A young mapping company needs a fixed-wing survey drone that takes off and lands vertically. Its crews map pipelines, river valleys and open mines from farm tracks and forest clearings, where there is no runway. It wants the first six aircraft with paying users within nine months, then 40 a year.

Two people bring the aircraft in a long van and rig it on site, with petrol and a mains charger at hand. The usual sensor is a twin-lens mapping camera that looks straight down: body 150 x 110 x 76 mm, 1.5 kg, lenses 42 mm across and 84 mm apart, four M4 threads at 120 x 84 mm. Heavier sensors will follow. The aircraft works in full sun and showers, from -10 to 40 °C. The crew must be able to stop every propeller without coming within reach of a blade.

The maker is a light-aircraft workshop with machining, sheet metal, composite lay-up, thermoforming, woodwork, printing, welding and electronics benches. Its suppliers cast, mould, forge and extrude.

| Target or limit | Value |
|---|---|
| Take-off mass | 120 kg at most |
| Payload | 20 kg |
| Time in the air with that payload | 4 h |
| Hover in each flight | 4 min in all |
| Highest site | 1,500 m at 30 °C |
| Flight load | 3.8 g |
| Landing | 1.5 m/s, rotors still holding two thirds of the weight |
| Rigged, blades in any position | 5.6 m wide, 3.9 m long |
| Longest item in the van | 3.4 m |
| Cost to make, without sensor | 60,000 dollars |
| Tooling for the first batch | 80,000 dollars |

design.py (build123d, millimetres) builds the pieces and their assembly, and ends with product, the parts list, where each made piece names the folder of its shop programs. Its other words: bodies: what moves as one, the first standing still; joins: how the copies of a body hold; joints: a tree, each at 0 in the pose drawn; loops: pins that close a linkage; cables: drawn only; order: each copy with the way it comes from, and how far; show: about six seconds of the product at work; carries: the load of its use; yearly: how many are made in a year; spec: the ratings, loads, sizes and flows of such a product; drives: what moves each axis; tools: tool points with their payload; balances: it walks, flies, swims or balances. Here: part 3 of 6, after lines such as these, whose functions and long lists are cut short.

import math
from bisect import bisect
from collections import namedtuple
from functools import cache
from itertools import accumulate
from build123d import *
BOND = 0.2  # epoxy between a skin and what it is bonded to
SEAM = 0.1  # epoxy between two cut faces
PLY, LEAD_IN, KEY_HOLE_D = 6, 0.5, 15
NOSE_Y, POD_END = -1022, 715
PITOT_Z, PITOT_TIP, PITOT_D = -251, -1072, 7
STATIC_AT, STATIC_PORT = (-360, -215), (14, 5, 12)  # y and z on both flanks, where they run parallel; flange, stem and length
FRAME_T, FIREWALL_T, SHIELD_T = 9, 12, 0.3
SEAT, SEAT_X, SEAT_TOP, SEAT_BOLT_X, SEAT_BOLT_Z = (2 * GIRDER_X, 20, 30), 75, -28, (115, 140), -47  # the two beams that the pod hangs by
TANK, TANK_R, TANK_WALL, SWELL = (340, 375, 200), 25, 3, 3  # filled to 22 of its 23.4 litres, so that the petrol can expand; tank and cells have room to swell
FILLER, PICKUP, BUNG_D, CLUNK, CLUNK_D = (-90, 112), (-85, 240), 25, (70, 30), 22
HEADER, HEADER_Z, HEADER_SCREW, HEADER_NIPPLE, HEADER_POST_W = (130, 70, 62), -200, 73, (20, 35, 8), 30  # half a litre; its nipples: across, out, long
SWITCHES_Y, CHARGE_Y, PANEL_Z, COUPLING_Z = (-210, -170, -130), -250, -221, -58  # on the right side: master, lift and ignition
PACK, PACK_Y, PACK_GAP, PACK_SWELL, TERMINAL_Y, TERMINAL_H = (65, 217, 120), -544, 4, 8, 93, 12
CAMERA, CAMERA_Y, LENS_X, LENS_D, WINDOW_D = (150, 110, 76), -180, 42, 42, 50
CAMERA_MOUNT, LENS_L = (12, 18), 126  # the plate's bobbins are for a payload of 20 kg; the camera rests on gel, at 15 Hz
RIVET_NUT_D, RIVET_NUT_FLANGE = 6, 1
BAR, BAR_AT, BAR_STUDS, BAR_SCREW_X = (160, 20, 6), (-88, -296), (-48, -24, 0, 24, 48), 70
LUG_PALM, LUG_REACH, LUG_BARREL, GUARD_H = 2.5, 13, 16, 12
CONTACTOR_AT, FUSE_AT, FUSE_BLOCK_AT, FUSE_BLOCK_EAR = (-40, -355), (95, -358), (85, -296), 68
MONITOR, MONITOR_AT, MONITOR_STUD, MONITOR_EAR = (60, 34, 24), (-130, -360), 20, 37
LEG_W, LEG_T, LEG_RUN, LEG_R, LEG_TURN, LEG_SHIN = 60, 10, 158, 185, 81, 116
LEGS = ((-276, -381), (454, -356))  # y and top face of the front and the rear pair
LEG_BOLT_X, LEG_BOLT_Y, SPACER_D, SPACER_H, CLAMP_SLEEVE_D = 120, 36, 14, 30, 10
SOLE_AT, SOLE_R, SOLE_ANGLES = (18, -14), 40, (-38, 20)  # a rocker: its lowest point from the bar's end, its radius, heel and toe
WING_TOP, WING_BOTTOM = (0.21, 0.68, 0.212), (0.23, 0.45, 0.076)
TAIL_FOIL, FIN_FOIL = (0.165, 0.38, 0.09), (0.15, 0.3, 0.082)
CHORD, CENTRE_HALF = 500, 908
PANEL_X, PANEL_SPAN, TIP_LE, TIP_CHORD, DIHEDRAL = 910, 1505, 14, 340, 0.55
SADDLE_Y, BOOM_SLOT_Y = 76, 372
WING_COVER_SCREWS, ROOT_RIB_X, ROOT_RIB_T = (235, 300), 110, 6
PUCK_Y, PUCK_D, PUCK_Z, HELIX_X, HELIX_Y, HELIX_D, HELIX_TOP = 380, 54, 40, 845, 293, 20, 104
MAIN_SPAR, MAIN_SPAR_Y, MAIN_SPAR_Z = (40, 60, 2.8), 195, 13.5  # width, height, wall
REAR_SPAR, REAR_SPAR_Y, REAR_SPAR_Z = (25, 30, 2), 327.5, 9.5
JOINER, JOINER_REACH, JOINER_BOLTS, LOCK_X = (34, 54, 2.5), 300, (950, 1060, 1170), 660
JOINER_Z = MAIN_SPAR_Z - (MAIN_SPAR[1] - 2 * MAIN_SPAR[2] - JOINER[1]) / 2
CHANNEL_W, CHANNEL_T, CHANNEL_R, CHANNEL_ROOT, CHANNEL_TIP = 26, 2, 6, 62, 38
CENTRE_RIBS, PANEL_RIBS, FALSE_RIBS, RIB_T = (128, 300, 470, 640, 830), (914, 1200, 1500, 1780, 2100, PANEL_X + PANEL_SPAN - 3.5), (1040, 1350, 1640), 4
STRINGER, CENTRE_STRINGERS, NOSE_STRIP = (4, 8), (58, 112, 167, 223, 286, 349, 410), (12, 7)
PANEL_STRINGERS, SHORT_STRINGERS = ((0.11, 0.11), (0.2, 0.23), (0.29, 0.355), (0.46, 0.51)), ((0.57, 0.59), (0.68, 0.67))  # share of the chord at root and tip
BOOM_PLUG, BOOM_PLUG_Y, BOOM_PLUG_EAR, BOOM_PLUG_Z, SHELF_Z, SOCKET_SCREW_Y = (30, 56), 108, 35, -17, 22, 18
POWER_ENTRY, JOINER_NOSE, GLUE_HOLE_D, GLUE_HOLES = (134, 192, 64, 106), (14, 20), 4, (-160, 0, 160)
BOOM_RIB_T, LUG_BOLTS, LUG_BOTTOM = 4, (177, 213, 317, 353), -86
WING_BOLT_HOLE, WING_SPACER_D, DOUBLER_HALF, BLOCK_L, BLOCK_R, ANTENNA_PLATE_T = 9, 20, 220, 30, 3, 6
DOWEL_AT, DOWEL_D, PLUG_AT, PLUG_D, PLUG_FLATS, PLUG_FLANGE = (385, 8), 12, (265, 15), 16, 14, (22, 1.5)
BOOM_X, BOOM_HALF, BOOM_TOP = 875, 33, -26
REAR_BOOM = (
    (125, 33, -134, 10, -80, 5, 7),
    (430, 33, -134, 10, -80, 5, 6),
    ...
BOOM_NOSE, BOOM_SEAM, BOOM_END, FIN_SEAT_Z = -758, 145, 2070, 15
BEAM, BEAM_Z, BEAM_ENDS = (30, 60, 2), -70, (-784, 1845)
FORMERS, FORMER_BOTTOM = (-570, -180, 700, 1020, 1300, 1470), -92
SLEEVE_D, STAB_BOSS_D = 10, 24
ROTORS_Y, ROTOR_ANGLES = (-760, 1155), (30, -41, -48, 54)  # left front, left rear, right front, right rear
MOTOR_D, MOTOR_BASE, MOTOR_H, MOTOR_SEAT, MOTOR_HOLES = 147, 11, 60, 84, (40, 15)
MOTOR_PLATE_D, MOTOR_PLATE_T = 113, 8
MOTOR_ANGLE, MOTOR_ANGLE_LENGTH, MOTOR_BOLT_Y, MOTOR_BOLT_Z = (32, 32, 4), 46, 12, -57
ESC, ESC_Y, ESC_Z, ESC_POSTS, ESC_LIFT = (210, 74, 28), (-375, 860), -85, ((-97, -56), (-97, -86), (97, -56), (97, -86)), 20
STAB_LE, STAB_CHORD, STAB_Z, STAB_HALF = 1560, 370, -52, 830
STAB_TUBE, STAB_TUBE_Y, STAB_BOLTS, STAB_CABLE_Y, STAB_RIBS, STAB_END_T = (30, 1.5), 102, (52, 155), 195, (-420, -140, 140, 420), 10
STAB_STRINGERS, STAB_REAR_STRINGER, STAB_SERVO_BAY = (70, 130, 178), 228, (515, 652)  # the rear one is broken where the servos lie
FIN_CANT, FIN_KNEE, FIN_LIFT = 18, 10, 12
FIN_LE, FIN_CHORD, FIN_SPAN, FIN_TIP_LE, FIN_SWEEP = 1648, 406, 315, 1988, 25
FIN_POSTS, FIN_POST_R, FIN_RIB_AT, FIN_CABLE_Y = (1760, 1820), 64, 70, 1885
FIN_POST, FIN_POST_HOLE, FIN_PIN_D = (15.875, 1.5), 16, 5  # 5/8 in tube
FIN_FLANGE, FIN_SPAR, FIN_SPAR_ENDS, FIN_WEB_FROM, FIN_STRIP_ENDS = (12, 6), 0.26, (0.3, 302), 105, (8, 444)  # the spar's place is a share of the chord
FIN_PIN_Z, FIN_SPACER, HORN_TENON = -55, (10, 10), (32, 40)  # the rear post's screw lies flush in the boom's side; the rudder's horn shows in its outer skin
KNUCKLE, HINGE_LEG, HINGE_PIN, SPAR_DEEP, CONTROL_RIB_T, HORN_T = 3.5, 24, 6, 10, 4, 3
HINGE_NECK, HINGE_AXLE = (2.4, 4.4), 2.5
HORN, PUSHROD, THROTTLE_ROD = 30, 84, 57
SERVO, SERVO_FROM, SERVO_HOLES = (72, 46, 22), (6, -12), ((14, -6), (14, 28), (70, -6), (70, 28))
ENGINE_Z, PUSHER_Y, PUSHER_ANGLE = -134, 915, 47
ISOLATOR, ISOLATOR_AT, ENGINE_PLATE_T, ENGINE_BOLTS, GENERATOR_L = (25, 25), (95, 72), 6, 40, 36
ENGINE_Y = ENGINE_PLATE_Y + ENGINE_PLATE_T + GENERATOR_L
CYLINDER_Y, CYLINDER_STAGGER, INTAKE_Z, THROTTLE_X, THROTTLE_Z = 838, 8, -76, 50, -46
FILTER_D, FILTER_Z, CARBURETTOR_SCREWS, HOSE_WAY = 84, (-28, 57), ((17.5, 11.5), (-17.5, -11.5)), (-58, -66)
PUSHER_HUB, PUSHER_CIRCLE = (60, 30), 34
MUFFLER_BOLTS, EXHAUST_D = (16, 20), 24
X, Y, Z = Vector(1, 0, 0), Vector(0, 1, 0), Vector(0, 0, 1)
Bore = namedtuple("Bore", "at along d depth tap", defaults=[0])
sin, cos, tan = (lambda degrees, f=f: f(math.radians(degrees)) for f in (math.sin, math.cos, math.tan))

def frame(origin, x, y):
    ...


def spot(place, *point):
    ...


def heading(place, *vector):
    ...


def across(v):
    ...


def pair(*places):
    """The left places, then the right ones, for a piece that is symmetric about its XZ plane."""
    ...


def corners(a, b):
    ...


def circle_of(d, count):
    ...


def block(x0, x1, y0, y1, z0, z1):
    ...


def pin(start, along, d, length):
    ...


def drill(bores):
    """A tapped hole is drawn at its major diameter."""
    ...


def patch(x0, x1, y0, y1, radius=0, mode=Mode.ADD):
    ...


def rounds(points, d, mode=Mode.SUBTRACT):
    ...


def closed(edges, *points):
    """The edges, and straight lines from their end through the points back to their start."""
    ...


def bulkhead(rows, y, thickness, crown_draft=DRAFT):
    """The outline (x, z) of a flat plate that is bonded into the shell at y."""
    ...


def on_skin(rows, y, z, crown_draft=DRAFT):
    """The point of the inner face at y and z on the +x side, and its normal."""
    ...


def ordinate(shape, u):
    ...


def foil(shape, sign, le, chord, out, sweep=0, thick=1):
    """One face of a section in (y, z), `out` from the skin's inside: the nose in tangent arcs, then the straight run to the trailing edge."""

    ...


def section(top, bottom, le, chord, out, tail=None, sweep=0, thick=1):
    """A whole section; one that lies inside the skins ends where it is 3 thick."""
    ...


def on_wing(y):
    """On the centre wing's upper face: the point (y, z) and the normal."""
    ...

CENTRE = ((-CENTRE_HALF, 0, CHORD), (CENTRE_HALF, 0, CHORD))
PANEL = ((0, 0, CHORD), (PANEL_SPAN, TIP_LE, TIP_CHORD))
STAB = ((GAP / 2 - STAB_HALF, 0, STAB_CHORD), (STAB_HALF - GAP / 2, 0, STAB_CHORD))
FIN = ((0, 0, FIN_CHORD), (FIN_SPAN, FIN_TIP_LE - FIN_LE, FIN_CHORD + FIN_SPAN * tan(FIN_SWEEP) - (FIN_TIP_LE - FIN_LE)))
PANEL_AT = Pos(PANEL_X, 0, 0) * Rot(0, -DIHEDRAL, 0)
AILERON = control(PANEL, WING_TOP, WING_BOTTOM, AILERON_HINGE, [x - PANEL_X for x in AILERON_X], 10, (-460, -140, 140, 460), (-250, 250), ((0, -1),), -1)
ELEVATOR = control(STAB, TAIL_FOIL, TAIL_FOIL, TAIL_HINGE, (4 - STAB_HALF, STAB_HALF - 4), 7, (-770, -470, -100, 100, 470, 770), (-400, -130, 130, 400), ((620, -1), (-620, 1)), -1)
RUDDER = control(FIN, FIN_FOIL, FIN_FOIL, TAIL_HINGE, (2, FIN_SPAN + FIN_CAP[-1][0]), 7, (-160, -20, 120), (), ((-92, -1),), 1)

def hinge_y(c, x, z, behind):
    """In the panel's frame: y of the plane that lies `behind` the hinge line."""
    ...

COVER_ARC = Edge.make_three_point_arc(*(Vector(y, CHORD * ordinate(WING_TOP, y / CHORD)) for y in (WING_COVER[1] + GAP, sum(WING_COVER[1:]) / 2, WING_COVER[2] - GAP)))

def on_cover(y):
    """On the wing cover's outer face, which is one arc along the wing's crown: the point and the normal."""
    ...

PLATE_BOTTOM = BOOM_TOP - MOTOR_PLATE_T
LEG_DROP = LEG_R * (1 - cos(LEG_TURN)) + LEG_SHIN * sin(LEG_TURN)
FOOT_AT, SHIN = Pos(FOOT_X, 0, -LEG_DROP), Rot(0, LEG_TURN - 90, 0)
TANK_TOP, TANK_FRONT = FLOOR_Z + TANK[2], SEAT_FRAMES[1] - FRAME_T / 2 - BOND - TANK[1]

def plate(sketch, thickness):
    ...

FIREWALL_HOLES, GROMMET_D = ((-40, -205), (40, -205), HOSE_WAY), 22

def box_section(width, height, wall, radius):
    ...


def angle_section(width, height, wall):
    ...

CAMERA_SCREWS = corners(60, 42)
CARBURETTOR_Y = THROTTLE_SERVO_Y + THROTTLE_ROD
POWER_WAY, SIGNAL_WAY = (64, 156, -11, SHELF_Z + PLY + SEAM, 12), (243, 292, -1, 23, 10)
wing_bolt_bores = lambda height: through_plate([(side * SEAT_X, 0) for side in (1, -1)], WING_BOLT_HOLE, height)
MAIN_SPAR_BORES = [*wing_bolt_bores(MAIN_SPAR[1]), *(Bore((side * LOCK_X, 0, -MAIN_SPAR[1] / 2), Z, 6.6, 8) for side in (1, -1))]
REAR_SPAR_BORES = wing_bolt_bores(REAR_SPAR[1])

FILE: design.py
# Doubler and blocks slide in dry until the bolt holes line up; epoxy is then injected through these holes.
MAIN_SPAR_BORES += [Bore((x, -MAIN_SPAR[0] / 2, 0), Y, GLUE_HOLE_D, 6) for x in GLUE_HOLES]
REAR_SPAR_BORES += [Bore((side * SEAT_X, -REAR_SPAR[0] / 2, 0), Y, GLUE_HOLE_D, 5) for side in (1, -1)]
JOINER_MIDDLE = CENTRE_HALF
JOINER_BORES = [
    *(Bore((x - JOINER_MIDDLE, way * JOINER[0] / 2, 0), -Y * way, d, 8) for x in JOINER_BOLTS for way, d in ((-1, 6.6), (1, 11))),  # the screws' heads pass through the rear wall
    Bore((LOCK_X - JOINER_MIDDLE, 0, -JOINER[1] / 2), Z, 8.7, JOINER[1] + 5),
]


@cache
def make_centre_spar(main):
    with BuildPart() as spar:
        size = MAIN_SPAR if main else REAR_SPAR
        extrude(Plane.YZ * box_section(*size, size[2]), amount=CENTRE_HALF, both=True)
        drill(MAIN_SPAR_BORES if main else REAR_SPAR_BORES)
    return spar.part


@cache
def make_joiner():
    with BuildPart() as joiner:
        extrude(Plane.YZ * box_section(*JOINER, JOINER[2]), amount=JOINER_REACH, both=True)
        drill(JOINER_BORES)
    return joiner.part


@cache
def make_joiner_nose():
    """Leads the joiner into the main spar."""
    (width, height, wall), (length, spigot) = JOINER, JOINER_NOSE
    with BuildPart() as nose:
        for x, less in ((0, 0.2), (-length, 8)):
            with BuildSketch(Plane.YZ.offset(x)):
                RectangleRounded(width - less, height - less, wall)
        loft(ruled=True)
        with BuildSketch(Plane.YZ):
            RectangleRounded(width - 2 * wall - 2 * BOND, height - 2 * wall - 2 * BOND, 1)
        extrude(amount=spigot)
        with BuildSketch(Plane.YZ):
            RectangleRounded(width - 2 * wall - 7, height - 2 * wall - 7, 3)
        extrude(amount=spigot + length, both=True, mode=Mode.SUBTRACT)
    return nose.part


@cache
def make_doubler():
    """A length of the joiners' tube, bonded into the middle of the main spar."""
    with BuildPart() as doubler:
        extrude(Plane.YZ * box_section(*JOINER, JOINER[2]), amount=DOUBLER_HALF, both=True)
        drill(wing_bolt_bores(JOINER[1]))
    return doubler.part


def block_size(tube):
    width, height, wall = tube
    return BLOCK_L, width - 2 * wall - 2 * BOND, height - 2 * wall - 2 * BOND


@cache
def make_crush_block(tube):
    """Bonded into a tube where a wing bolt clamps it."""
    length, width, height = block_size(tube)
    with BuildPart() as filler:
        with BuildSketch() as outline:
            RectangleRounded(length, width, BLOCK_R)
            Circle(WING_BOLT_HOLE / 2, mode=Mode.SUBTRACT)
        plate(outline.sketch, height)
    return filler.part


def spar_ways():
    for (width, height, _), y, z in ((MAIN_SPAR, MAIN_SPAR_Y, MAIN_SPAR_Z), (REAR_SPAR, REAR_SPAR_Y, REAR_SPAR_Z)):
        with Locations((y, z)):
            Rectangle(width + 0.3, height + 0.3, mode=Mode.SUBTRACT)


def centre_section():
    return Face(section(WING_TOP, WING_BOTTOM, 0, CHORD, -BOND))


def stringer(panel, sign, shares, start, shape=None, depth=STRINGER[1]):
    """A stringer's place in its panel's frame: X runs outboard from its inner end, and Z faces the skin."""
    shape, ends, normal = shape or (WING_TOP if sign > 0 else WING_BOTTOM), [], Vector()
    for (x, le, chord), u in zip(panel, shares):
        point = Wire(foil(shape, sign, le, chord, 0)).closest_points((le + u * chord, sign * chord * ordinate(shape, u), 0))[0]
        ends.append(Vector(x, point.X, point.Y))
        normal += Vector(0, (ordinate(shape, u - 1e-4) - ordinate(shape, u + 1e-4)) / 2e-4, sign).normalized()
    along = (ends[1] - ends[0]).normalized()
    place = frame(ends[0] + along * ((start - ends[0].X) / along.X), along, along.cross(normal.cross(X)).cross(along).normalized())
    return place * Pos(0, 0, -SEAM - depth / 2)


STRINGER_ROOT = PANEL_RIBS[0] - PLY / 2 + 0.5
STRINGER_LENGTHS = {"Centre": CENTRE_RIBS[-1] - CENTRE_RIBS[0] + RIB_T, "Panel": PANEL_RIBS[-1] - STRINGER_ROOT + 2, "Short": PANEL_RIBS[3] - STRINGER_ROOT + 4}
STRINGERS = {
    "Centre": [stringer(CENTRE, sign, (y / CHORD, y / CHORD), CENTRE_RIBS[0] - RIB_T / 2) for sign in (1, -1) for y in CENTRE_STRINGERS],
    **{name: [PANEL_AT * stringer(PANEL, sign, shares, STRINGER_ROOT - PANEL_X) for sign in (1, -1) for shares in lines] for name, lines in (("Panel", PANEL_STRINGERS), ("Short", SHORT_STRINGERS))},
}

STAB_RUNS = {  # each run's lines, and where its lengths start
    "Stabilizer": (STAB_STRINGERS, (STAB_END_T + SEAM - STAB_HALF,)),
    "Middle": ((STAB_REAR_STRINGER,), (-STAB_SERVO_BAY[0],)),
    "End": ((STAB_REAR_STRINGER,), (STAB_SERVO_BAY[1], STAB_END_T + SEAM - STAB_HALF)),
}
STRINGER_LENGTHS |= {"Stabilizer": 2 * (STAB_HALF - STAB_END_T - SEAM), "Middle": 2 * STAB_SERVO_BAY[0], "End": STAB_HALF - STAB_END_T - SEAM - STAB_SERVO_BAY[1]}
TAIL_STRINGERS = {name: [stringer(STAB, sign, (y / STAB_CHORD,) * 2, x, TAIL_FOIL) for sign in (1, -1) for y in lines for x in starts] for name, (lines, starts) in STAB_RUNS.items()}


@cache
def make_stringer(name):
    with BuildPart() as strip:
        with BuildSketch(Plane.YZ):
            Rectangle(*STRINGER)
        extrude(amount=STRINGER_LENGTHS[name])
    return strip.part


def stringer_notches(places, x):
    """Cuts the notches of a rib at x."""
    for place in places:
        along, out = heading(place, X), heading(place, Z)
        middle = place.position + along * ((x - place.position.X) / along.X) + out * 2
        with Locations((middle.Y, middle.Z)):
            Rectangle(STRINGER[0] + 0.2 + PLY * abs(along.Y), STRINGER[1] + 4.3, rotation=-math.degrees(math.atan2(out.Y, out.Z)), mode=Mode.SUBTRACT)


def nose_strip_section(chord, shape=WING_TOP, sweep=0):
    (height, depth), inset = NOSE_STRIP, lambda z: z * z / (shape[0] ** 2 * chord) * 1.08 * cos(sweep) + SEAM
    half = [(inset(z), z) for z in (2, height / 2)] + [(depth, height / 2)]
    return [*((y, -z) for y, z in half), *half[::-1]]


FIN_LE_SWEEP = math.degrees(math.atan2(FIN[1][1], FIN_SPAN))
NOSE_STRIPS = {  # the section that it fits, and its length
    "Centre": ((CHORD,), 2 * CENTRE_RIBS[-1] + RIB_T),
    "Panel": ((TIP_CHORD,), STRINGER_LENGTHS["Panel"]),
    "Stabilizer": ((STAB_CHORD, TAIL_FOIL), STRINGER_LENGTHS["Stabilizer"]),
    "Fin": ((FIN[1][2], FIN_FOIL, FIN_LE_SWEEP), FIN_STRIP_ENDS[1] - FIN_STRIP_ENDS[0]),
}


@cache
def make_nose_strip(name):
    """Both skins are lapped onto it at the leading edge."""
    fits, length = NOSE_STRIPS[name]
    with BuildPart() as strip:
        extrude(Plane.YZ * Face(Wire.make_polygon(nose_strip_section(*fits))), amount=length, dir=X)
    return strip.part


def plug_way(at):
    """Its two flats clock a round connector."""
    with BuildSketch() as way:
        rounds([at], PLUG_D + 0.2, Mode.ADD)
        with Locations(at):
            Rectangle(PLUG_D + 2, PLUG_FLATS + 0.2, mode=Mode.INTERSECT)
    return way.sketch


ROOT_RIB_BORES = [Bore((p.Y, p.Z, 0), Vector(-n.Y, -n.Z, 0), 2.5, 12, 3) for p, n in map(on_cover, WING_COVER_SCREWS)]


@cache
def make_centre_rib(root):
    """The two root ribs pass the pod's pitching moment from spar to spar, and take the wing cover's screws."""
    with BuildPart() as rib:
        with BuildSketch() as outline:
            add(centre_section())
            for rise, mode in ((-10, Mode.ADD), (40, Mode.SUBTRACT)) * root:
                add(Face(closed([COVER_ARC], COVER_ARC @ 1 + Y * rise, COVER_ARC @ 0 + Y * rise)), mode=mode)
            spar_ways()
            patch(*POWER_WAY, Mode.SUBTRACT)
            patch(*SIGNAL_WAY, Mode.SUBTRACT)
            rounds([(30, 3), (378, 9)], 20)
            patch(-10, NOSE_STRIP[1] + SEAM, -60, 80, mode=Mode.SUBTRACT)
            if not root:
                stringer_notches(STRINGERS["Centre"], 0)
        plate(outline.sketch, ROOT_RIB_T if root else RIB_T)
        if root:
            drill(ROOT_RIB_BORES)
    return rib.part


BOOM_RIB_BORES = [Bore((y, BEAM_Z, BOOM_RIB_T / 2), -Z, 8.7, 8) for y in LUG_BOLTS]


@cache
def make_boom_rib(inner):
    """Two of them straddle each boom's beam with their lugs; the inner one carries clinch nuts."""
    with BuildPart() as rib:
        with BuildSketch() as outline:
            add(centre_section())
            patch(-10, MAIN_SPAR_Y - 55, -60, 80, mode=Mode.SUBTRACT)
            patch(DOWEL_AT[0] + 30, CHORD, -60, 80, mode=Mode.SUBTRACT)
            for y0, y1 in (LUG_BOLTS[:2], LUG_BOLTS[2:]):
                patch(y0 - 14, y1 + 14, LUG_BOTTOM, 0, 8)
            spar_ways()
            patch(*SIGNAL_WAY, Mode.SUBTRACT)
            rounds([DOWEL_AT], DOWEL_D + 0.3)
            if not inner:
                rounds([(y, BEAM_Z) for y in LUG_BOLTS], 6.6)
        plate(outline.sketch, BOOM_RIB_T)
        if inner:
            drill(BOOM_RIB_BORES)
    return rib.part

@cache
def make_end_rib():
    with BuildPart() as rib:
        with BuildSketch() as outline:
            add(centre_section())
            patch(-10, SADDLE_Y + 3, -60, 80, mode=Mode.SUBTRACT)
            spar_ways()
            rounds([DOWEL_AT], DOWEL_D + 0.3)
            add(plug_way(PLUG_AT), mode=Mode.SUBTRACT)
        plate(outline.sketch, PLY)
    return rib.part


@cache
def make_socket_shelf():
    """Bonded to the end rib and under the top of the last rib's cable way; the boom's socket hangs under it."""
    with BuildPart() as shelf:
        with BuildSketch() as outline:
            patch(CENTRE_RIBS[-1] - RIB_T - BOOM_X, CENTRE_HALF - PLY - SEAM - BOOM_X, -BOOM_PLUG[1] / 2, BOOM_PLUG[1] / 2)
            rounds([(0, way * SOCKET_SCREW_Y) for way in (1, -1)], 4.5)
        plate(outline.sketch, PLY)
    return shelf.part


CHANNEL_BACK, CHANNEL_TOP = MAIN_SPAR_Y - JOINER[0] / 2, MAIN_SPAR_Z + MAIN_SPAR[1] / 2
CHANNEL_ENDS = (PANEL_RIBS[0] - PLY / 2, PANEL_RIBS[-1] + PLY / 2 - 1)


def channel_height(x):
    return CHANNEL_ROOT + (CHANNEL_TIP - CHANNEL_ROOT) * (x - CHANNEL_ENDS[0]) / (CHANNEL_ENDS[1] - CHANNEL_ENDS[0])


@cache
def make_panel_spar(side):
    """A channel that opens forward; its upper flange is level and its lower one rises to the tip."""
    with BuildPart() as spar:
        for x in CHANNEL_ENDS:
            with BuildSketch(Plane.YZ.offset(x)):
                bottom = CHANNEL_TOP - channel_height(x)
                patch(CHANNEL_BACK - 60, CHANNEL_BACK, bottom, CHANNEL_TOP, CHANNEL_R + CHANNEL_T)
                patch(CHANNEL_BACK - 70, CHANNEL_BACK - CHANNEL_T, bottom + CHANNEL_T, CHANNEL_TOP - CHANNEL_T, CHANNEL_R, Mode.SUBTRACT)
                patch(0, CHANNEL_BACK - CHANNEL_W, -60, 80, mode=Mode.SUBTRACT)
        loft(ruled=True)
        drill([Bore((x, CHANNEL_BACK, JOINER_Z), -Y, 6.6, 4) for x in JOINER_BOLTS])
        if side < 0:
            mirror(about=Plane.YZ, mode=Mode.REPLACE)
    return spar.part


def rib_outline(c, panel, top, bottom, x, to_spar=True):
    """A plywood rib at x of its panel, cut off at the rear spar."""
    (x0, le0, c0), (x1, le1, c1) = panel
    t, bond = (x + PLY / 2 - x0) / (x1 - x0), (BOND + SEAM) / 2 if panel is PANEL else BOND
    with BuildSketch() as outline:
        add(Face(section(top, bottom, le0 + t * (le1 - le0), c0 + t * (c1 - c0), -bond, sweep=(le1 - le0) / (x1 - x0))))
        if c.skew > 0:  # swept back: its other face has the shorter tail
            t -= PLY / (x1 - x0)
            add(Face(section(top, bottom, le0 + t * (le1 - le0), c0 + t * (c1 - c0), -BOND - 0.05)), mode=Mode.INTERSECT)
        if to_spar:
            edge = [(min(hinge_y(c, x + way * PLY / 2, z, -KNUCKLE - SPAR_DEEP - SEAM) for way in (1, -1)), z) for z in (-60, 80)]
            Polygon(edge[0], (700, -60), (700, 80), edge[1], align=None, mode=Mode.SUBTRACT)
    return outline.sketch


@cache
def make_panel_rib(x):
    rise, shrink = (x - PANEL_X) * tan(DIHEDRAL), 1 + (TIP_CHORD / CHORD - 1) * (x - PANEL_X) / PANEL_SPAN
    root, le = x == PANEL_RIBS[0], TIP_LE * (x + PLY / 2 - PANEL_X) / PANEL_SPAN
    with BuildPart() as rib:
        with BuildSketch() as outline:
            add(Pos(0, rise) * rib_outline(AILERON, PANEL, WING_TOP, WING_BOTTOM, x - PANEL_X, not root))
            patch(CHANNEL_BACK - CHANNEL_W - 0.15, CHANNEL_BACK + 0.15, CHANNEL_TOP - channel_height(x - PLY / 2) - 0.15, CHANNEL_TOP + 0.15, mode=Mode.SUBTRACT)
            if x <= JOINER_MIDDLE + JOINER_REACH:
                patch(CHANNEL_BACK, CHANNEL_BACK + JOINER[0] + 0.15, JOINER_Z - JOINER[1] / 2 - 0.15, JOINER_Z + JOINER[1] / 2 + 0.15, mode=Mode.SUBTRACT)
            patch(62, 130, rise + 14 - 26 * shrink, rise + 36 * shrink - 13, 6, Mode.SUBTRACT)
            patch(-10, le + NOSE_STRIP[1] + SEAM, -60, 80, mode=Mode.SUBTRACT)
            stringer_notches(STRINGERS["Panel"] + STRINGERS["Short"] * (x <= PANEL_RIBS[3]), x)
            if root:
                rounds([DOWEL_AT], DOWEL_D + 0.1)
                add(plug_way(PLUG_AT), mode=Mode.SUBTRACT)
            elif x <= PANEL_RIBS[3]:
                patch(230, 170 + 120 * shrink, rise + 2, rise + 22 * shrink, 6, Mode.SUBTRACT)
        plate(outline.sketch, RIB_T if x in FALSE_RIBS else PLY)
    return rib.part


HELIX_PLATE_BORE = Bore((0, HELIX_Y - REAR_SPAR_Y, ANTENNA_PLATE_T / 2), -Z, 5, ANTENNA_PLATE_T + 4, 6)


@cache
def make_antenna_plate():
    with BuildPart() as mount:
        with BuildSketch() as outline:
            patch(-10, 10, HELIX_Y - REAR_SPAR_Y - 11, REAR_SPAR[0] / 2 - 1, 3)
        plate(outline.sketch, ANTENNA_PLATE_T)
        drill([HELIX_PLATE_BORE])
    return mount.part


@cache
def make_puck_wedge():
    """Stands on the wing's slope and holds the satellite puck level."""
    point, normal = on_wing(PUCK_Y)
    with BuildPart() as wedge:
        Cylinder(PUCK_D / 2 - 2, 20, align=(Align.CENTER, Align.CENTER, Align.MAX))
        split(bisect_by=Plane((0, 0, point.Z + SEAM - PUCK_Z), z_dir=normal))
        drill([Bore((0, 0, 0), -Z, 12, 25)])
    return wedge.part


# ================================================================ inside the booms and the tail

SLEEVES = [*((y, BEAM_Z) for y in LUG_BOLTS), *((motor + way * MOTOR_BOLT_Y, MOTOR_BOLT_Z) for motor in ROTORS_Y for way in (1, -1)), *((STAB_LE + y, STAB_Z) for y in STAB_BOLTS)]


def beam_bores(side):
    half, height = BEAM[0] / 2, BEAM[1]
    return [
        *(Bore((half, y, z - BEAM_Z), -X, SLEEVE_D, BEAM[0] + 5) for y, z in SLEEVES),
        *(Bore((-side * half, esc + y, z - BEAM_Z), X * side, RIVET_NUT_D, 8) for esc in ESC_Y for y, z in ESC_POSTS),
        *(Bore((0, y, height / 2), -Z, FIN_POST_HOLE, height + 7) for y in FIN_POSTS),
        *(Bore((half, y, FIN_PIN_Z - BEAM_Z), -X, FIN_PIN_D + 0.1, BEAM[0] + 3) for y in FIN_POSTS),
        *(Bore((0, BOOM_PLUG_Y + way * BOOM_PLUG_EAR, height / 2), -Z, RIVET_NUT_D, 8) for way in (1, -1)),
    ]


@cache
def make_boom_beam(side):
    with BuildPart() as beam:
        extrude(Plane.XZ.offset(-BEAM_ENDS[1]) * box_section(*BEAM, BEAM[2]), amount=BEAM_ENDS[1] - BEAM_ENDS[0])
        drill(beam_bores(side))
    return beam.part


@cache
def make_boom_former():
    """It rides on the beam and leaves the bottom of the boom free for cables."""
    with BuildPart() as former:
        with BuildSketch() as outline:
            add(bulkhead(REAR_BOOM, FORMERS[3], PLY))
            patch(-50, 50, -150, FORMER_BOTTOM, mode=Mode.SUBTRACT)
            patch(-BEAM[0] / 2 - 0.15, BEAM[0] / 2 + 0.15, -150, BEAM_Z + BEAM[1] / 2 + SEAM, mode=Mode.SUBTRACT)
        plate(outline.sketch, PLY)
    return former.part


MOTOR_ANGLE_BORES = [
    *(Bore((way * MOTOR_HOLES[1], MOTOR_HOLES[0] - BEAM[0] / 2, 0), Z, 6.6, 7) for way in (1, -1)),
    *(Bore((way * MOTOR_BOLT_Y, 0, PLATE_BOTTOM - MOTOR_BOLT_Z), Y, 6.6, 7) for way in (1, -1)),
]


@cache
def make_motor_angle():
    with BuildPart() as angle:
        extrude(Plane.YZ * angle_section(*MOTOR_ANGLE), amount=MOTOR_ANGLE_LENGTH / 2, both=True)
        drill(MOTOR_ANGLE_BORES)
    return angle.part


MOTOR_PLATE_BORES = [Bore((x, y, -MOTOR_PLATE_T / 2), -Vector(x, y).normalized(), 2.5, 12, 3) for x, y in circle_of(MOTOR_PLATE_D, 6)]
MOTOR_PLATE_HOLES = [Bore((x, y, 0), -Z, 6.6, MOTOR_PLATE_T + 4) for x, y in corners(*MOTOR_HOLES)]
MOTOR_PLATE_WINDOW = 56


@cache
def make_motor_plate():
    with BuildPart() as disc:
        with BuildSketch():
            Circle(MOTOR_PLATE_D / 2)
            rounds([(0, 0)], MOTOR_PLATE_WINDOW)
        extrude(amount=-MOTOR_PLATE_T)
        drill([*MOTOR_PLATE_HOLES, *MOTOR_PLATE_BORES])
    return disc.part


@cache
def make_fin_seat():
    """Closes the top of the tail fairing."""
    edge = [(on_skin(REAR_BOOM, y, FIN_SEAT_Z)[0].X - BOND, y) for y in range(1660, 2021, 30)]
    with BuildPart() as seat:
        with BuildSketch() as outline:
            with BuildLine():
                Spline(*edge)
                Line(edge[-1], (-edge[-1][0], edge[-1][1]))
                Spline(*[(-x, y) for x, y in edge[::-1]])
                Line((-edge[0][0], edge[0][1]), edge[0])
            make_face()
            rounds([(0, y) for y in FIN_POSTS], FIN_POST_HOLE + 5)
            rounds([(0, FIN_CABLE_Y)], 10)
        plate(outline.sketch, PLY)
    return seat.part


FIN_POST_BEND = FIN_POST_R * tan(FIN_CANT / 2)
FIN_POST_LEGS = (FIN_KNEE - BEAM_Z + BEAM[1] / 2 + 2 - FIN_POST_BEND, FIN_LIFT + FIN_RIB_AT + 10 - FIN_POST_BEND)
FIN_POST_BORE = Bore((-FIN_POST[0] / 2, 0, FIN_PIN_Z - FIN_KNEE), X, FIN_PIN_D + 0.1, FIN_POST[0] + 3)


@cache
def make_fin_post():
    """Its knee is the origin. A cross pin or screw through the beam sets its height and its turn."""
    d, wall = FIN_POST
    low, high = (length + FIN_POST_BEND for length in FIN_POST_LEGS)
    with BuildPart() as post:
        with BuildLine(Plane.XZ) as path:
            FilletPolyline((0, -low), (0, 0), (high * sin(FIN_CANT), high * cos(FIN_CANT)), radius=FIN_POST_R)
        with BuildSketch(Plane.XY.offset(-low)):
            Circle(d / 2)
            Circle(d / 2 - wall, mode=Mode.SUBTRACT)
        sweep(path=path.line)
        drill([FIN_POST_BORE])
    return post.part


FIN_FLANGES = [stringer(FIN, sign, (FIN_SPAR, FIN_SPAR), FIN_SPAR_ENDS[0], FIN_FOIL, FIN_FLANGE[1] + 3 * SEAM) * Rot(90 - 90 * sign, 0, 0) for sign in (1, -1)]
FIN_SPAR_WAY = heading(FIN_FLANGES[0], X)
FIN_SPAR_SWEEP = math.degrees(math.atan2(FIN_SPAR_WAY.Y, FIN_SPAR_WAY.X))
FIN_FLANGE_LENGTH = round((FIN_SPAR_ENDS[1] - FIN_SPAR_ENDS[0]) / FIN_SPAR_WAY.X)


def under_flange(x, aside=0):
    """A point of a flange's inner face at x along the fin's span, so far aft of its middle line."""
    start = spot(FIN_FLANGES[0], 0, aside, -FIN_FLANGE[1] / 2)
    return start + FIN_SPAR_WAY * ((x - start.X) / FIN_SPAR_WAY.X)


FIN_WEB_ENDS = [under_flange(x) for x in (FIN_WEB_FROM, FIN_SPAR_ENDS[1] - RIB_T)]
FIN_WEB_AT = frame(Vector(FIN_WEB_ENDS[0].X, FIN_WEB_ENDS[0].Y), Vector(FIN_SPAR_WAY.X, FIN_SPAR_WAY.Y).normalized(), Z)


@cache
def make_fin_flange():
    """Two of them and the web are the fin's spar: it carries the side load from the tip to the two ribs on the posts."""
    half = FIN_FLANGE[0] / 2
    mitre = half * tan(FIN_SPAR_SWEEP)
    with BuildPart() as flange:
        with BuildSketch() as outline:
            Polygon((-mitre, -half), (FIN_FLANGE_LENGTH - mitre, -half), (FIN_FLANGE_LENGTH + mitre, half), (mitre, half), align=None)
        plate(outline.sketch, FIN_FLANGE[1])
    return flange.part


@cache
def make_fin_web():
    half = [(spot(FIN_WEB_AT.inverse(), p).X, p.Z - BOND) for p in FIN_WEB_ENDS]
    with BuildPart() as web:
        with BuildSketch() as outline:
            Polygon(*((x, -z) for x, z in half), *half[::-1], align=None)
        plate(outline.sketch, RIB_T)
    return web.part


@cache
def make_fin_rib(root):
    """The upper one ends ahead of the servo."""
    x = PLY / 2 if root else FIN_RIB_AT
    notch = [under_flange(x + way * PLY / 2, way * (FIN_FLANGE[0] / 2 + BOND)) for way in (-1, 1)]
    with BuildPart() as rib:
        with BuildSketch() as outline:
            add(rib_outline(RUDDER, FIN, FIN_FOIL, FIN_FOIL, x))
            patch(-10, (x + PLY / 2) * tan(FIN_LE_SWEEP) + (NOSE_STRIP[1] + SEAM) / cos(FIN_LE_SWEEP), -40, 40, mode=Mode.SUBTRACT)
            for sign in (1, -1):
                Polygon(*[*((p.Y, sign * (p.Z - SEAM)) for p in notch), *((p.Y, sign * 40) for p in notch[::-1])][::sign], align=None, mode=Mode.SUBTRACT)
            rounds([(y - FIN_LE, 0) for y in FIN_POSTS], FIN_POST_HOLE + 0.15)
            if root:
                rounds([(FIN_CABLE_Y - FIN_LE, 0)], 10)
            else:
                patch(FIN_POSTS[1] - FIN_LE + 22, 500, -40, 40, mode=Mode.SUBTRACT)
        plate(outline.sketch, PLY)
    return rib.part


STAB_END_BORES = [Bore((y, 0, STAB_END_T / 2), -Z, 5, STAB_END_T + 4, 6) for y in STAB_BOLTS]


@cache
def make_stab_rib(end):
    """The end ribs are aluminium and take the screws from the booms."""
    with BuildPart() as rib:
        with BuildSketch() as outline:
            add(rib_outline(ELEVATOR, STAB, TAIL_FOIL, TAIL_FOIL, 0))
            rounds([(STAB_TUBE_Y, 0)], STAB_TUBE[0] + 0.3)
            if end:
                add(plug_way((STAB_CABLE_Y, 0)), mode=Mode.SUBTRACT)
                rounds([(24, 0), (STAB_TUBE_Y - 30, 0), (STAB_TUBE_Y + 30, 0)], 12)
            else:
                rounds([(STAB_CABLE_Y, 0)], 14)
                rounds([(y, 0) for y in STAB_BOLTS], 20)
                patch(-10, NOSE_STRIP[1] + SEAM, -40, 40, mode=Mode.SUBTRACT)
                stringer_notches(TAIL_STRINGERS["Stabilizer"] + TAIL_STRINGERS["Middle"], 0)
        plate(outline.sketch, STAB_END_T if end else PLY)
        if end:
            drill(STAB_END_BORES)
    return rib.part


@cache
def make_stab_tube():
    with BuildPart() as tube:
        with BuildSketch(Plane.YZ):
            Circle(STAB_TUBE[0] / 2)
            Circle(STAB_TUBE[0] / 2 - STAB_TUBE[1], mode=Mode.SUBTRACT)
        extrude(amount=STAB_HALF, both=True)
    return tube.part


# ================================================================ other bought units


def unit(*solids, bores=()):
    with BuildPart() as whole:
        for solid in solids:
            add(solid)
        if bores:
            drill(bores)
    return whole.part


@cache
def casing(length, width, height, radius=4, z=0):
    with BuildPart() as box:
        with BuildSketch(Plane.XY.offset(z)):
            RectangleRounded(length, width, radius)
        extrude(amount=height)
    return box.part


@cache
def make_servo():
    """The arm swings in x = 0; four M3 holes pass through the case."""
    (x, y), (length, width, thick) = SERVO_FROM, SERVO
    case = Pos(x + length / 2, y + width / 2, -thick / 2) * casing(length, width, thick, 3)
    return unit(case, bores=[Bore((x, 0, 0), X, 8.1, 10), *(Bore((a, b, thick / 2), -Z, 3, thick + 1) for a, b in SERVO_HOLES)])


@cache
def make_arm():
    """A servo's arm, or the throttle's lever, on its shaft."""
    with BuildPart() as arm:
        with BuildSketch(Plane.YZ):
            Polygon((0, -6), (HORN, -4), (HORN, 4), (0, 6), align=None)
            rounds([(0, 0)], 12, Mode.ADD)
            rounds([(HORN, 0)], 8, Mode.ADD)
        extrude(amount=HORN_T / 2, both=True)
        add(pin((0, 0, 0), X, 8, 15))
        drill([Bore((-HORN_T / 2, HORN, 0), X, 3, HORN_T + 1)])
    return arm.part


EYE_W = 6


@cache
def make_pushrod(length):
    ends = [pin((-EYE_W / 2, y, 0), X, 9, EYE_W) for y in (0, length)] + [pin((0, y, 0), Y, 5, 14) for y in (3, length - 17)]
    return unit(*ends, pin((0, 10, 0), Y, 3, length - 20), bores=[Bore((-EYE_W / 2, y, 0), X, 4.05, EYE_W + 1) for y in (0, length)])


@cache
def make_pivot_screw():
    """Its shoulder bears on z = 0."""
    return unit(pin((0, 0, 0), -Z, 3, 4), pin((0, 0, 0), Z, 4, EYE_W + 0.2), pin((0, 0, EYE_W + 0.2), Z, 7, 2.5))


@cache
def make_hinge_half(fork):
    """About the x axis. The fork's leg points forward, the tongue's aft."""
    (width, height), r = HINGE_NECK, HINGE_PIN / 2
    with BuildPart() as half:
        if fork:
            with BuildSketch():
                with BuildLine():
                    RadiusArc((0, r), (r, 0), r)
                    Polyline((r, 0), (r, -HINGE_LEG), (0, -HINGE_LEG), (0, r))
                make_face()
            revolve(axis=Axis.Y)
            add(block(-width / 2 - 0.05, width / 2 + 0.05, -r, 2 * r, -2 * r, 2 * r), mode=Mode.SUBTRACT)
            add(pin((-2.5, 0, 0), X, HINGE_AXLE, 5))
        else:
            add([pin((-width / 2, 0, 0), X, HINGE_PIN - 0.4, width), block(-width / 2, width / 2, 0, 5, -height / 2, height / 2), pin((0, KNUCKLE, 0), Y, HINGE_PIN, HINGE_LEG - KNUCKLE)])
            drill([Bore((-width / 2, 0, 0), X, HINGE_AXLE + 0.06, width + 1)])
    return half.part


@cache
def make_engine():
    """About the crank's axis, from its mounting face aft."""
    intake, cylinder = CARBURETTOR_Y - ENGINE_Y, CYLINDER_Y - ENGINE_Y
    nose = PUSHER_Y - ENGINE_Y - 14
    with BuildPart() as engine:
        with BuildSketch():
            Polygon((0, 0), (46, 0), (46, 92), (24, 108), (22, nose), (0, nose), align=None)
        revolve(axis=Axis.Y)
        add(Rot(-90, 0, 0) * casing(100, 100, 14, 10))
        add(block(-22, 22, intake - 17, intake + 17, 0, INTAKE_Z - ENGINE_Z))
        for side in (1, -1):
            y = cylinder + side * CYLINDER_STAGGER
            add(pin((side * 30, y, 0), X * side, 60, 120))
            add([Pos(side * x, y, 0) * Rot(0, 90, 0) * casing(82, 86, 2.5, 22, -1.25) for x in range(76, 150, 9)])
            add(block(side * 62, side * 108, y - 28, y + 28, -48, 0))
            add(pin((side * 149, y, 0), X * side, 20, 30))
            add(pin((side * 170, y, 0), -Y, 12, 30))
        drill([Bore((0, nose, 0), -Y, 20.1, 70), *(Bore((x, 0, z), Y, 6, 15) for x, z in corners(ENGINE_BOLTS, ENGINE_BOLTS))])
        drill([Bore((x, y - ENGINE_Y, -48), Z, d, 12) for points, d in ((MUFFLER_SCREWS, 5), (MUFFLERS, EXHAUST_D)) for x, y in points])
        drill([Bore((x, intake + y, INTAKE_Z - ENGINE_Z), -Z, 4, 10) for x, y in CARBURETTOR_SCREWS])
    return engine.part


MUFFLERS = [(side * 85, CYLINDER_Y + side * CYLINDER_STAGGER) for side in (1, -1)]
MUFFLER_SCREWS = [(x + dx, y + dy) for x, y in MUFFLERS for dx, dy in corners(*MUFFLER_BOLTS)]


@cache
def make_crank_hub():
    """The propeller sits on z = 0."""
    return unit(pin((0, 0, -13.9), Z, 50, 13.9), pin((0, 0, 0), -Z, 20, 83), pin((0, 0, 0), Z, 10, PUSHER_HUB[1] + 8), bores=[Bore((x, y, 0), -Z, 5, 13) for x, y in circle_of(PUSHER_CIRCLE, 6)])


@cache
def make_generator():
    fins = [pin((0, 0, z), Z, 98, 2) for z in range(9, GENERATOR_L - 8, 5)]
    posts = [pin((x, y, 0), Z, 12, GENERATOR_L) for x, y in corners(ENGINE_BOLTS, ENGINE_BOLTS)]
    return unit(pin((0, 0, 0), Z, 90, GENERATOR_L), *fins, *(casing(96, 96, 5, 8, z) for z in (0, GENERATOR_L - 5)), *posts, bores=[Bore((x, y, 0), Z, 6.4, GENERATOR_L + 1) for x, y in corners(ENGINE_BOLTS, ENGINE_BOLTS)])


@cache
def make_muffler():
    """Hangs by its flange on z = 0, centred under the port. The four screws stand round the port, and are reached through tubes in the can."""
    can, outlet = pin((0, -41, -50), Y, 56, 82), pin((0, -29, -50), -Z, 20, 70)
    screws = [bore for x, y in corners(*MUFFLER_BOLTS) for bore in (Bore((x, y, 0), -Z, 5.5, 6), Bore((x, y, -15), -Z, 11, 70))]
    return unit(casing(46, 56, 5, 5, -5), pin((0, 0, -3), -Z, EXHAUST_D + 4, 30), can, outlet, bores=[Bore((0, 0, 0), -Z, EXHAUST_D, 30), Bore((0, -29, -120), Z, 17, 40), *screws])


@cache
def make_carburettor():
    height, shaft = FILTER_Z[0] - INTAKE_Z, THROTTLE_Z - INTAKE_Z
    body = [casing(44, 32, 5), casing(26, 30, height), pin((0, 0, height), Z, 28, 12), pin((0, 0, shaft), X, 16, THROTTLE_X - 6)]
    return unit(*body, bores=[Bore((THROTTLE_X - 6, 0, shaft), -X, 8.1, 20), *(Bore((x, y, 0), Z, 4.5, 6) for x, y in CARBURETTOR_SCREWS)])


@cache
def make_air_filter(part):
    """Its two rubber caps and neck, or the pleated element between them."""
    r, height = FILTER_D / 2, FILTER_Z[1] - FILTER_Z[0]
    if part == "element":
        with BuildPart() as element:
            with BuildSketch(Plane.XY.offset(26)):
                Polygon(*[((r - 1 - 3 * (k % 2)) * cos(6 * k), (r - 1 - 3 * (k % 2)) * sin(6 * k)) for k in range(60)], align=None)
                Circle(r - 12, mode=Mode.SUBTRACT)
            extrude(amount=height - 34)
        return element.part
    caps = [pin((0, 0, 18), Z, FILTER_D, 8), pin((0, 0, height - 8), Z, FILTER_D + 2, 8)]
    return unit(pin((0, 0, 0), Z, 66, 18), pin((0, 0, 0), Z, 32, height), *caps, bores=[Bore((0, 0, 0), Z, 28, height - 8), Bore((-20, 0, height / 2), X, 22, 40)])


@cache
def make_bobbin(d, height, thread, below, above):
    """A rubber mount or a spacer on z = 0, with a stud at each end (or, if `above` is negative, a tapped hole in the top)."""
    studs = [pin((0, 0, z), way, thread, length) for z, way, length in ((0, -Z, below), (height, Z, above)) if length > 0]
    holes = [Bore((0, 0, height), -Z, thread, -above)] if above < 0 else []
    return unit(pin((0, 0, 0), Z, d, height), *studs, bores=holes)


@cache
def make_hex_spacer(thread, height, stud):
    """Without a stud it is tapped through."""
    with BuildPart() as spacer:
        with BuildSketch():
            RegularPolygon({3: 2.75, 4: 3.5}[thread], 6, major_radius=False)
        extrude(amount=height)
        if stud:
            add(pin((0, 0, 0), -Z, thread, stud))
        drill([Bore((0, 0, height), -Z, thread, min(height - 2, 10) if stud else height + 1)])
    return spacer.part


@cache
def make_pack():
    return unit(casing(*PACK, 5), block(-20, 20, TERMINAL_Y - 10, TERMINAL_Y + 10, PACK[2] - 1, PACK[2] + TERMINAL_H))


@cache
def make_case(length, width, height):
    """A small potted unit or a battery."""
    return unit(casing(length, width, height, 3))


@cache
def make_camera():
    lenses = [pin((side * LENS_X, 0, 0), -Z, LENS_D, LENS_L) for side in (1, -1)]
    return unit(casing(*CAMERA, 8), *lenses, bores=[*(Bore((x, y, 0), Z, 4, 10) for x, y in CAMERA_SCREWS), *(Bore((side * LENS_X, 0, -LENS_L), Z, LENS_D - 6, 3) for side in (1, -1))])


@cache
def make_electronics(length, width, height, screw_x=0):
    """A cased unit on z = 0 with a row of sockets on top; with screw_x it has two ears."""
    ears = [casing(2 * screw_x + 14, 16, 3, 5)] if screw_x else []
    sockets = [block(x - 5, x + 5, -4, 4, height - 1, height + 4) for x in range(12 - length // 2, length // 2 - 8, 18)]
    return unit(casing(length, width, height), *ears, *sockets, bores=[Bore((way * screw_x, 0, 0), Z, 4.5, 4) for way in (1, -1) if screw_x])


@cache
def make_contactor():
    studs = [pin((x, 0, 58), Z, 14, 8) for x in (-14, 14)]
    return unit(pin((0, 0, 0), Z, 56, 60), casing(90, 18, 3, 6), *studs, bores=[Bore((x, 0, 0), Z, 4.5, 4) for x in (-37, 37)])


@cache
def make_fuse_holder():
    return unit(casing(122, 30, 3, 6), casing(92, 34, 24, 5), *(pin((x, 0, 22), Z, 14, 8) for x in (-31, 31)), bores=[Bore((x, 0, 0), Z, 4.5, 4) for x in (-54, 54)])


@cache
def make_fuse_block():
    """Its first stud is the input; each of the other four lies behind a fuse."""
    studs = [pin((x, 0, 22), Z, 14, 8) for x in BAR_STUDS]
    return unit(casing(2 * FUSE_BLOCK_EAR + 14, 20, 3, 6), casing(122, 50, 24, 5), *studs, bores=[Bore((side * FUSE_BLOCK_EAR, 0, 0), Z, 4.5, 4) for side in (1, -1)])


@cache
def make_battery_monitor():
    """The packs' return passes through its shunt, from stud to stud."""
    studs = [pin((side * MONITOR_STUD, 0, 22), Z, 14, 8) for side in (1, -1)]
    return unit(casing(2 * MONITOR_EAR + 14, 18, 3, 6), casing(*MONITOR, 5), *studs, bores=[Bore((side * MONITOR_EAR, 0, 0), Z, 4.5, 4) for side in (1, -1)])


@cache
def make_cable_lug():
    """Its eye lies on z = 0 and its barrel stands upright beside the bar's screw."""
    return unit(pin((0, 0, 0), Z, 13, LUG_PALM), block(-4, 4, 0, LUG_REACH, 0, LUG_PALM), pin((0, LUG_REACH, 0), Z, 12, LUG_BARREL), bores=[Bore((0, 0, 0), Z, 6.4, 3)])


@cache
def make_tank_bung(filler):
    """A rubber stopper, drawn at its free size: squeezed in the tank's wall, with a lip behind it. One has the filling elbow and the vent, the other the nipple for the clunk's hose."""
    lip = Solid.make_cone(BUNG_D / 2, BUNG_D / 2 + 1.5, 4, Plane.XY.offset(-TANK_WALL - 5))
    stub = pin((-10, 0, 5), Z, 12, COUPLING_Z - TANK_TOP + 1) if filler else pin((0, 0, 0), -Z, 5, 16)
    return unit(pin((0, 0, 0), Z, BUNG_D + 12, 6), pin((0, 0, 0), -Z, BUNG_D + 1.2, TANK_WALL + 2), lip, pin((0, 0, 6), Z, 5, 8), stub)


@cache
def make_clunk():
    """A weighted filter on a limp hose: it rolls to wherever the petrol runs."""
    with BuildPart() as clunk:
        Sphere(CLUNK_D / 2)
    return clunk.part


@cache
def make_header_tank():
    """Its back lies on z = 0 and its top toward +X. It stays full, traps what air the clunk draws, and feeds from its bottom."""
    apart, out, length = HEADER_NIPPLE
    nipples = [pin((0, way * apart, out), X, 5, HEADER[0] / 2 + length) for way in (1, -1)]
    return unit(casing(*HEADER, 14), casing(2 * HEADER_SCREW + 14, 16, 3, 5), *nipples, bores=[Bore((way * HEADER_SCREW, 0, 0), Z, 4.5, 4) for way in (1, -1)])


@cache
def make_grommet():
    """Its flange lies on z = 0; drawn at its free size."""
    return unit(pin((0, 0, 0), Z, GROMMET_D + 5, 1.5), pin((0, 0, 0), -Z, GROMMET_D + 0.6, FIREWALL_T), bores=[Bore((0, 0, 2), -Z, GROMMET_D - 3, FIREWALL_T + 3)])


@cache
def make_plug():
    """One half of a round connector; it mates on z = 0, and its flange takes the push."""
    with BuildPart() as plug:
        add(pin((0, 0, 0), Z, PLUG_D, 9))
        add(block(-PLUG_D, PLUG_D, -PLUG_FLATS / 2, PLUG_FLATS / 2, -1, 10), mode=Mode.INTERSECT)
        add([pin((0, 0, 0), Z, *PLUG_FLANGE), pin((0, 0, 8), Z, PLUG_D - 5, 8)])
    return plug.part


@cache
def make_tail_plug():
    return unit(pin((0, 0, 0), Z, PLUG_D, 7), pin((0, 0, 6), Z, PLUG_D - 6, 4))


BOOM_PLUG_BASE = BEAM_Z + BEAM[1] / 2 + RIVET_NUT_FLANGE


@cache
def make_boom_plug():
    """Stands on the beam; its leads leave downward on both sides, and its tapered nose finds the socket as the boom rises."""
    (width, length), height = BOOM_PLUG, BOOM_PLUG_Z - BOOM_PLUG_BASE
    with BuildPart() as plug:
        add([casing(2 * width - 2, length, 10), casing(14, 2 * BOOM_PLUG_EAR + 14, 3, 5), casing(width, length, height), casing(width - 6, length - 6, 10, 3, height)])
        chamfer(plug.edges().group_by(Axis.Z)[-1], 2)
        drill([Bore((0, way * BOOM_PLUG_EAR, 0), Z, 4.5, 4) for way in (1, -1)])
    return plug.part


@cache
def make_boom_socket():
    (width, length), height = BOOM_PLUG, SHELF_Z - BOOM_PLUG_Z
    with BuildPart() as socket:
        add(casing(width, length, height - 0.5, 4, 0.5))
        add(casing(width - 5.4, length - 5.4, 11, 3), mode=Mode.SUBTRACT)
        drill([Bore((0, way * SOCKET_SCREW_Y, height), -Z, 4, 9) for way in (1, -1)])
    return socket.part


@cache
def make_pitot():
    length = NOSE_Y - PITOT_TIP + 30
    return unit(pin((0, 0, 0), Z, PITOT_D, length - 4), Solid.make_cone(PITOT_D / 2, 1.8, 4, Plane.XY.offset(length - 4)), bores=[Bore((0, 0, 0), Z, 2, length + 1)])


@cache
def make_static_port():
    flange, stem, length = STATIC_PORT
    return unit(pin((0, 0, 0), Z, flange, 0.6), pin((0, 0, 0), -Z, stem, length), bores=[Bore((0, 0, 1), -Z, 1.5, length + 2)])


@cache
def make_helix_antenna():
    height = HELIX_TOP - REAR_SPAR_Z - REAR_SPAR[1] / 2 - ANTENNA_PLATE_T
    with BuildPart() as antenna:
        Cylinder(HELIX_D / 2, height, align=(Align.CENTER, Align.CENTER, Align.MIN))
        fillet(antenna.edges().sort_by(Axis.Z)[-1], 5)
        add(pin((0, 0, 0), -Z, 6, 7))
    return antenna.part


@cache
def make_puck():
    with BuildPart() as puck:
        Cylinder(PUCK_D / 2, 19, align=(Align.CENTER, Align.CENTER, Align.MIN))
        fillet(puck.edges().sort_by(Axis.Z)[-1], 4)
    return puck.part


@cache
def make_whip_antenna():
    """Stands out of the skin along z and runs aft along x."""
    with BuildPart() as whip:
        with BuildLine(Plane.XZ) as path:
            FilletPolyline((0, 0), (0, 26), (175, 26), radius=9)
        with BuildSketch():
            Circle(4.5)
        sweep(path=path.line)
        add([pin((0, 0, 0), Z, 13, 10), pin((0, 0, 0), -Z, 6, 9)])
    return whip.part


@cache
def make_arming_switch():
    return unit(pin((0, 0, 0), Z, 24, 6), block(-9, 9, -2, 2, 5, 20), pin((0, 0, 0), -Z, 12, 26))


@cache
def make_panel_fitting():
    """A socket or a hose coupling under its cap."""
    return unit(pin((0, 0, 0), Z, 22, 3), pin((0, 0, 0), Z, 17, 14), pin((0, 0, 0), -Z, 12, 26))


# ---------------------------------------------------------------- standard fasteners


def hex_socket(across_flats, top, depth):
    extrude(Face(Wire.make_polygon([(x, y, top) for x, y in circle_of(across_flats / cos(30), 6)])), amount=depth, dir=-Z, mode=Mode.SUBTRACT)


@cache
def make_cap_screw(d, length):
    head, key = {3: (5.5, 2.5), 4: (7, 3), 5: (8.5, 4), 6: (10, 5), 8: (13, 6)}[d]
    with BuildPart() as screw:
        add([pin((0, 0, 0), Z, head, d), pin((0, 0, 0), -Z, d, length)])
        hex_socket(key, d, 0.55 * d)
    return screw.part


@cache
def make_button_screw(d, length):
    head, key = {3: (5.7, 2), 4: (7.6, 2.5), 5: (9.5, 3), 6: (10.5, 4), 8: (14, 5)}[d]
    with BuildPart() as screw:
        with BuildSketch(Plane.XZ):
            Polygon((0, -length), (d / 2, -length), (d / 2, 0), (head / 2, 0), (head / 2, 0.08 * d), (0.45 * head, 0.22 * d), (0.4 * d, 0.55 * d), (0, 0.55 * d), align=None)
        revolve(axis=Axis.Z)
        hex_socket(key, 0.55 * d, 0.35 * d)
    return screw.part


@cache
def make_tapping_screw(d, length):
    return unit(pin((0, 0, 0), Z, 1.9 * d, 0.8 * d), pin((0, 0, 0), -Z, d, length - 0.8 * d), Solid.make_cone(0.1 * d, d / 2, 0.8 * d, Plane.XY.offset(-length)))

@cache
def make_nut(d, height):
    with BuildPart() as nut:
        with BuildSketch():
            RegularPolygon({3: 2.75, 4: 3.5, 5: 4, 6: 5, 12: 9}[d], 6, major_radius=False)
            Circle(d / 2, mode=Mode.SUBTRACT)
        extrude(amount=height)
    return nut.part


@cache
def make_ring(outside, bore, z0, z1):
    """A washer, an insert or a dowel."""
    return unit(pin((0, 0, z0), Z, outside, z1 - z0), bores=[Bore((0, 0, z0), Z, bore, z1 - z0 + 1)] if bore else ())


@cache
def make_dowel(d, length):
    with BuildPart() as dowel:
        Cylinder(d / 2, length, align=(Align.CENTER, Align.CENTER, Align.MIN))
        chamfer(dowel.edges().filter_by(GeomType.CIRCLE), d / 8)
    return dowel.part


@cache
def make_tee_nut():
    """Its flange lies under the floor; its prongs are left out"""
    return unit(pin((0, 0, 0), -Z, 5, PLY), pin((0, 0, -PLY), -Z, 15, 1), bores=[Bore((0, 0, 0), -Z, 4, PLY + 2)])


@cache
def make_rivet_nut():
    """Without the bulge that setting it raises behind the wall"""
    return unit(pin((0, 0, 0), Z, 9, RIVET_NUT_FLANGE), pin((0, 0, 0), -Z, RIVET_NUT_D, 10), bores=[Bore((0, 0, RIVET_NUT_FLANGE), -Z, 4, 12)])


@cache
def make_clinch_nut():
    return unit(pin((0, 0, 0), Z, 11, 4), pin((0, 0, 0), -Z, 8.7, 0.9), bores=[Bore((0, 0, 4), -Z, 6, 6)])


# ================================================================ where the copies lie: the left ones first, then the right ones

PITCH = math.degrees(math.atan2(LEGS[1][1] - LEGS[0][1], LEGS[1][0] - LEGS[0][0]))
SOLE = LEGS[0][1] - LEG_T / 2 - LEG_DROP + SOLE_AT[1]
STAND = Pos(0, 0, -spot(Rot(-PITCH, 0, 0), 0, LEGS[0][0] + LEG_W / 2, SOLE).Z) * Rot(-PITCH, 0, 0)
HERE, OVER, SIDES = Location(), Rot(180, 0, 0), {"Left": 1, "Right": -1}
WASHER_T, LOCK_WASHER_T = 1.6, 1.8


def mirrored(p):
    """The right place for a piece that is the left one mirrored in its YZ plane."""
    return frame(across(p.position), -across(heading(p, X)), across(heading(p, Y)))


def rib_at(x):
    return Location(Plane.YZ.offset(x))


def frame_at(y, z=0):
    return Pos(0, y, z) * Location(Plane.XZ)


def level(points, z):
    return [Pos(x, y, z) for x, y in points]


def raised(places, height):
    return [p * Pos(0, 0, height) for p in places]


def behind(places, grip):
    """A nut's or a washer's place at the far side of a screw's grip."""
    return [p * Pos(0, 0, -grip) * OVER for p in places]


def on_booms(places, both=pair):
    return both(*(Pos(BOOM_X, 0, 0) * p for p in places))


# ---------------------------------------------------------------- pod

FRAME_NAMES = ("Nose frame", "Front leg frame", "Main frame", "Rear spar frame", "Rear leg frame")
WEB_NAMES = ("Front leg web", "Rear leg web")
FLOOR_NAMES = ("Battery floor", "Payload floor", "Tank floor")
LUG_NAMES = ("front lug", "rear lug", "cover lug")
LEGS_AT = [Pos(0, y, top - LEG_T / 2) for y, top in LEGS]
FEET_AT = [foot for p in LEGS_AT for foot in pair(p * FOOT_AT)]
LEG_BEAMS_AT = [Pos(0, y, top + SPACER_H) for y, top in LEGS]
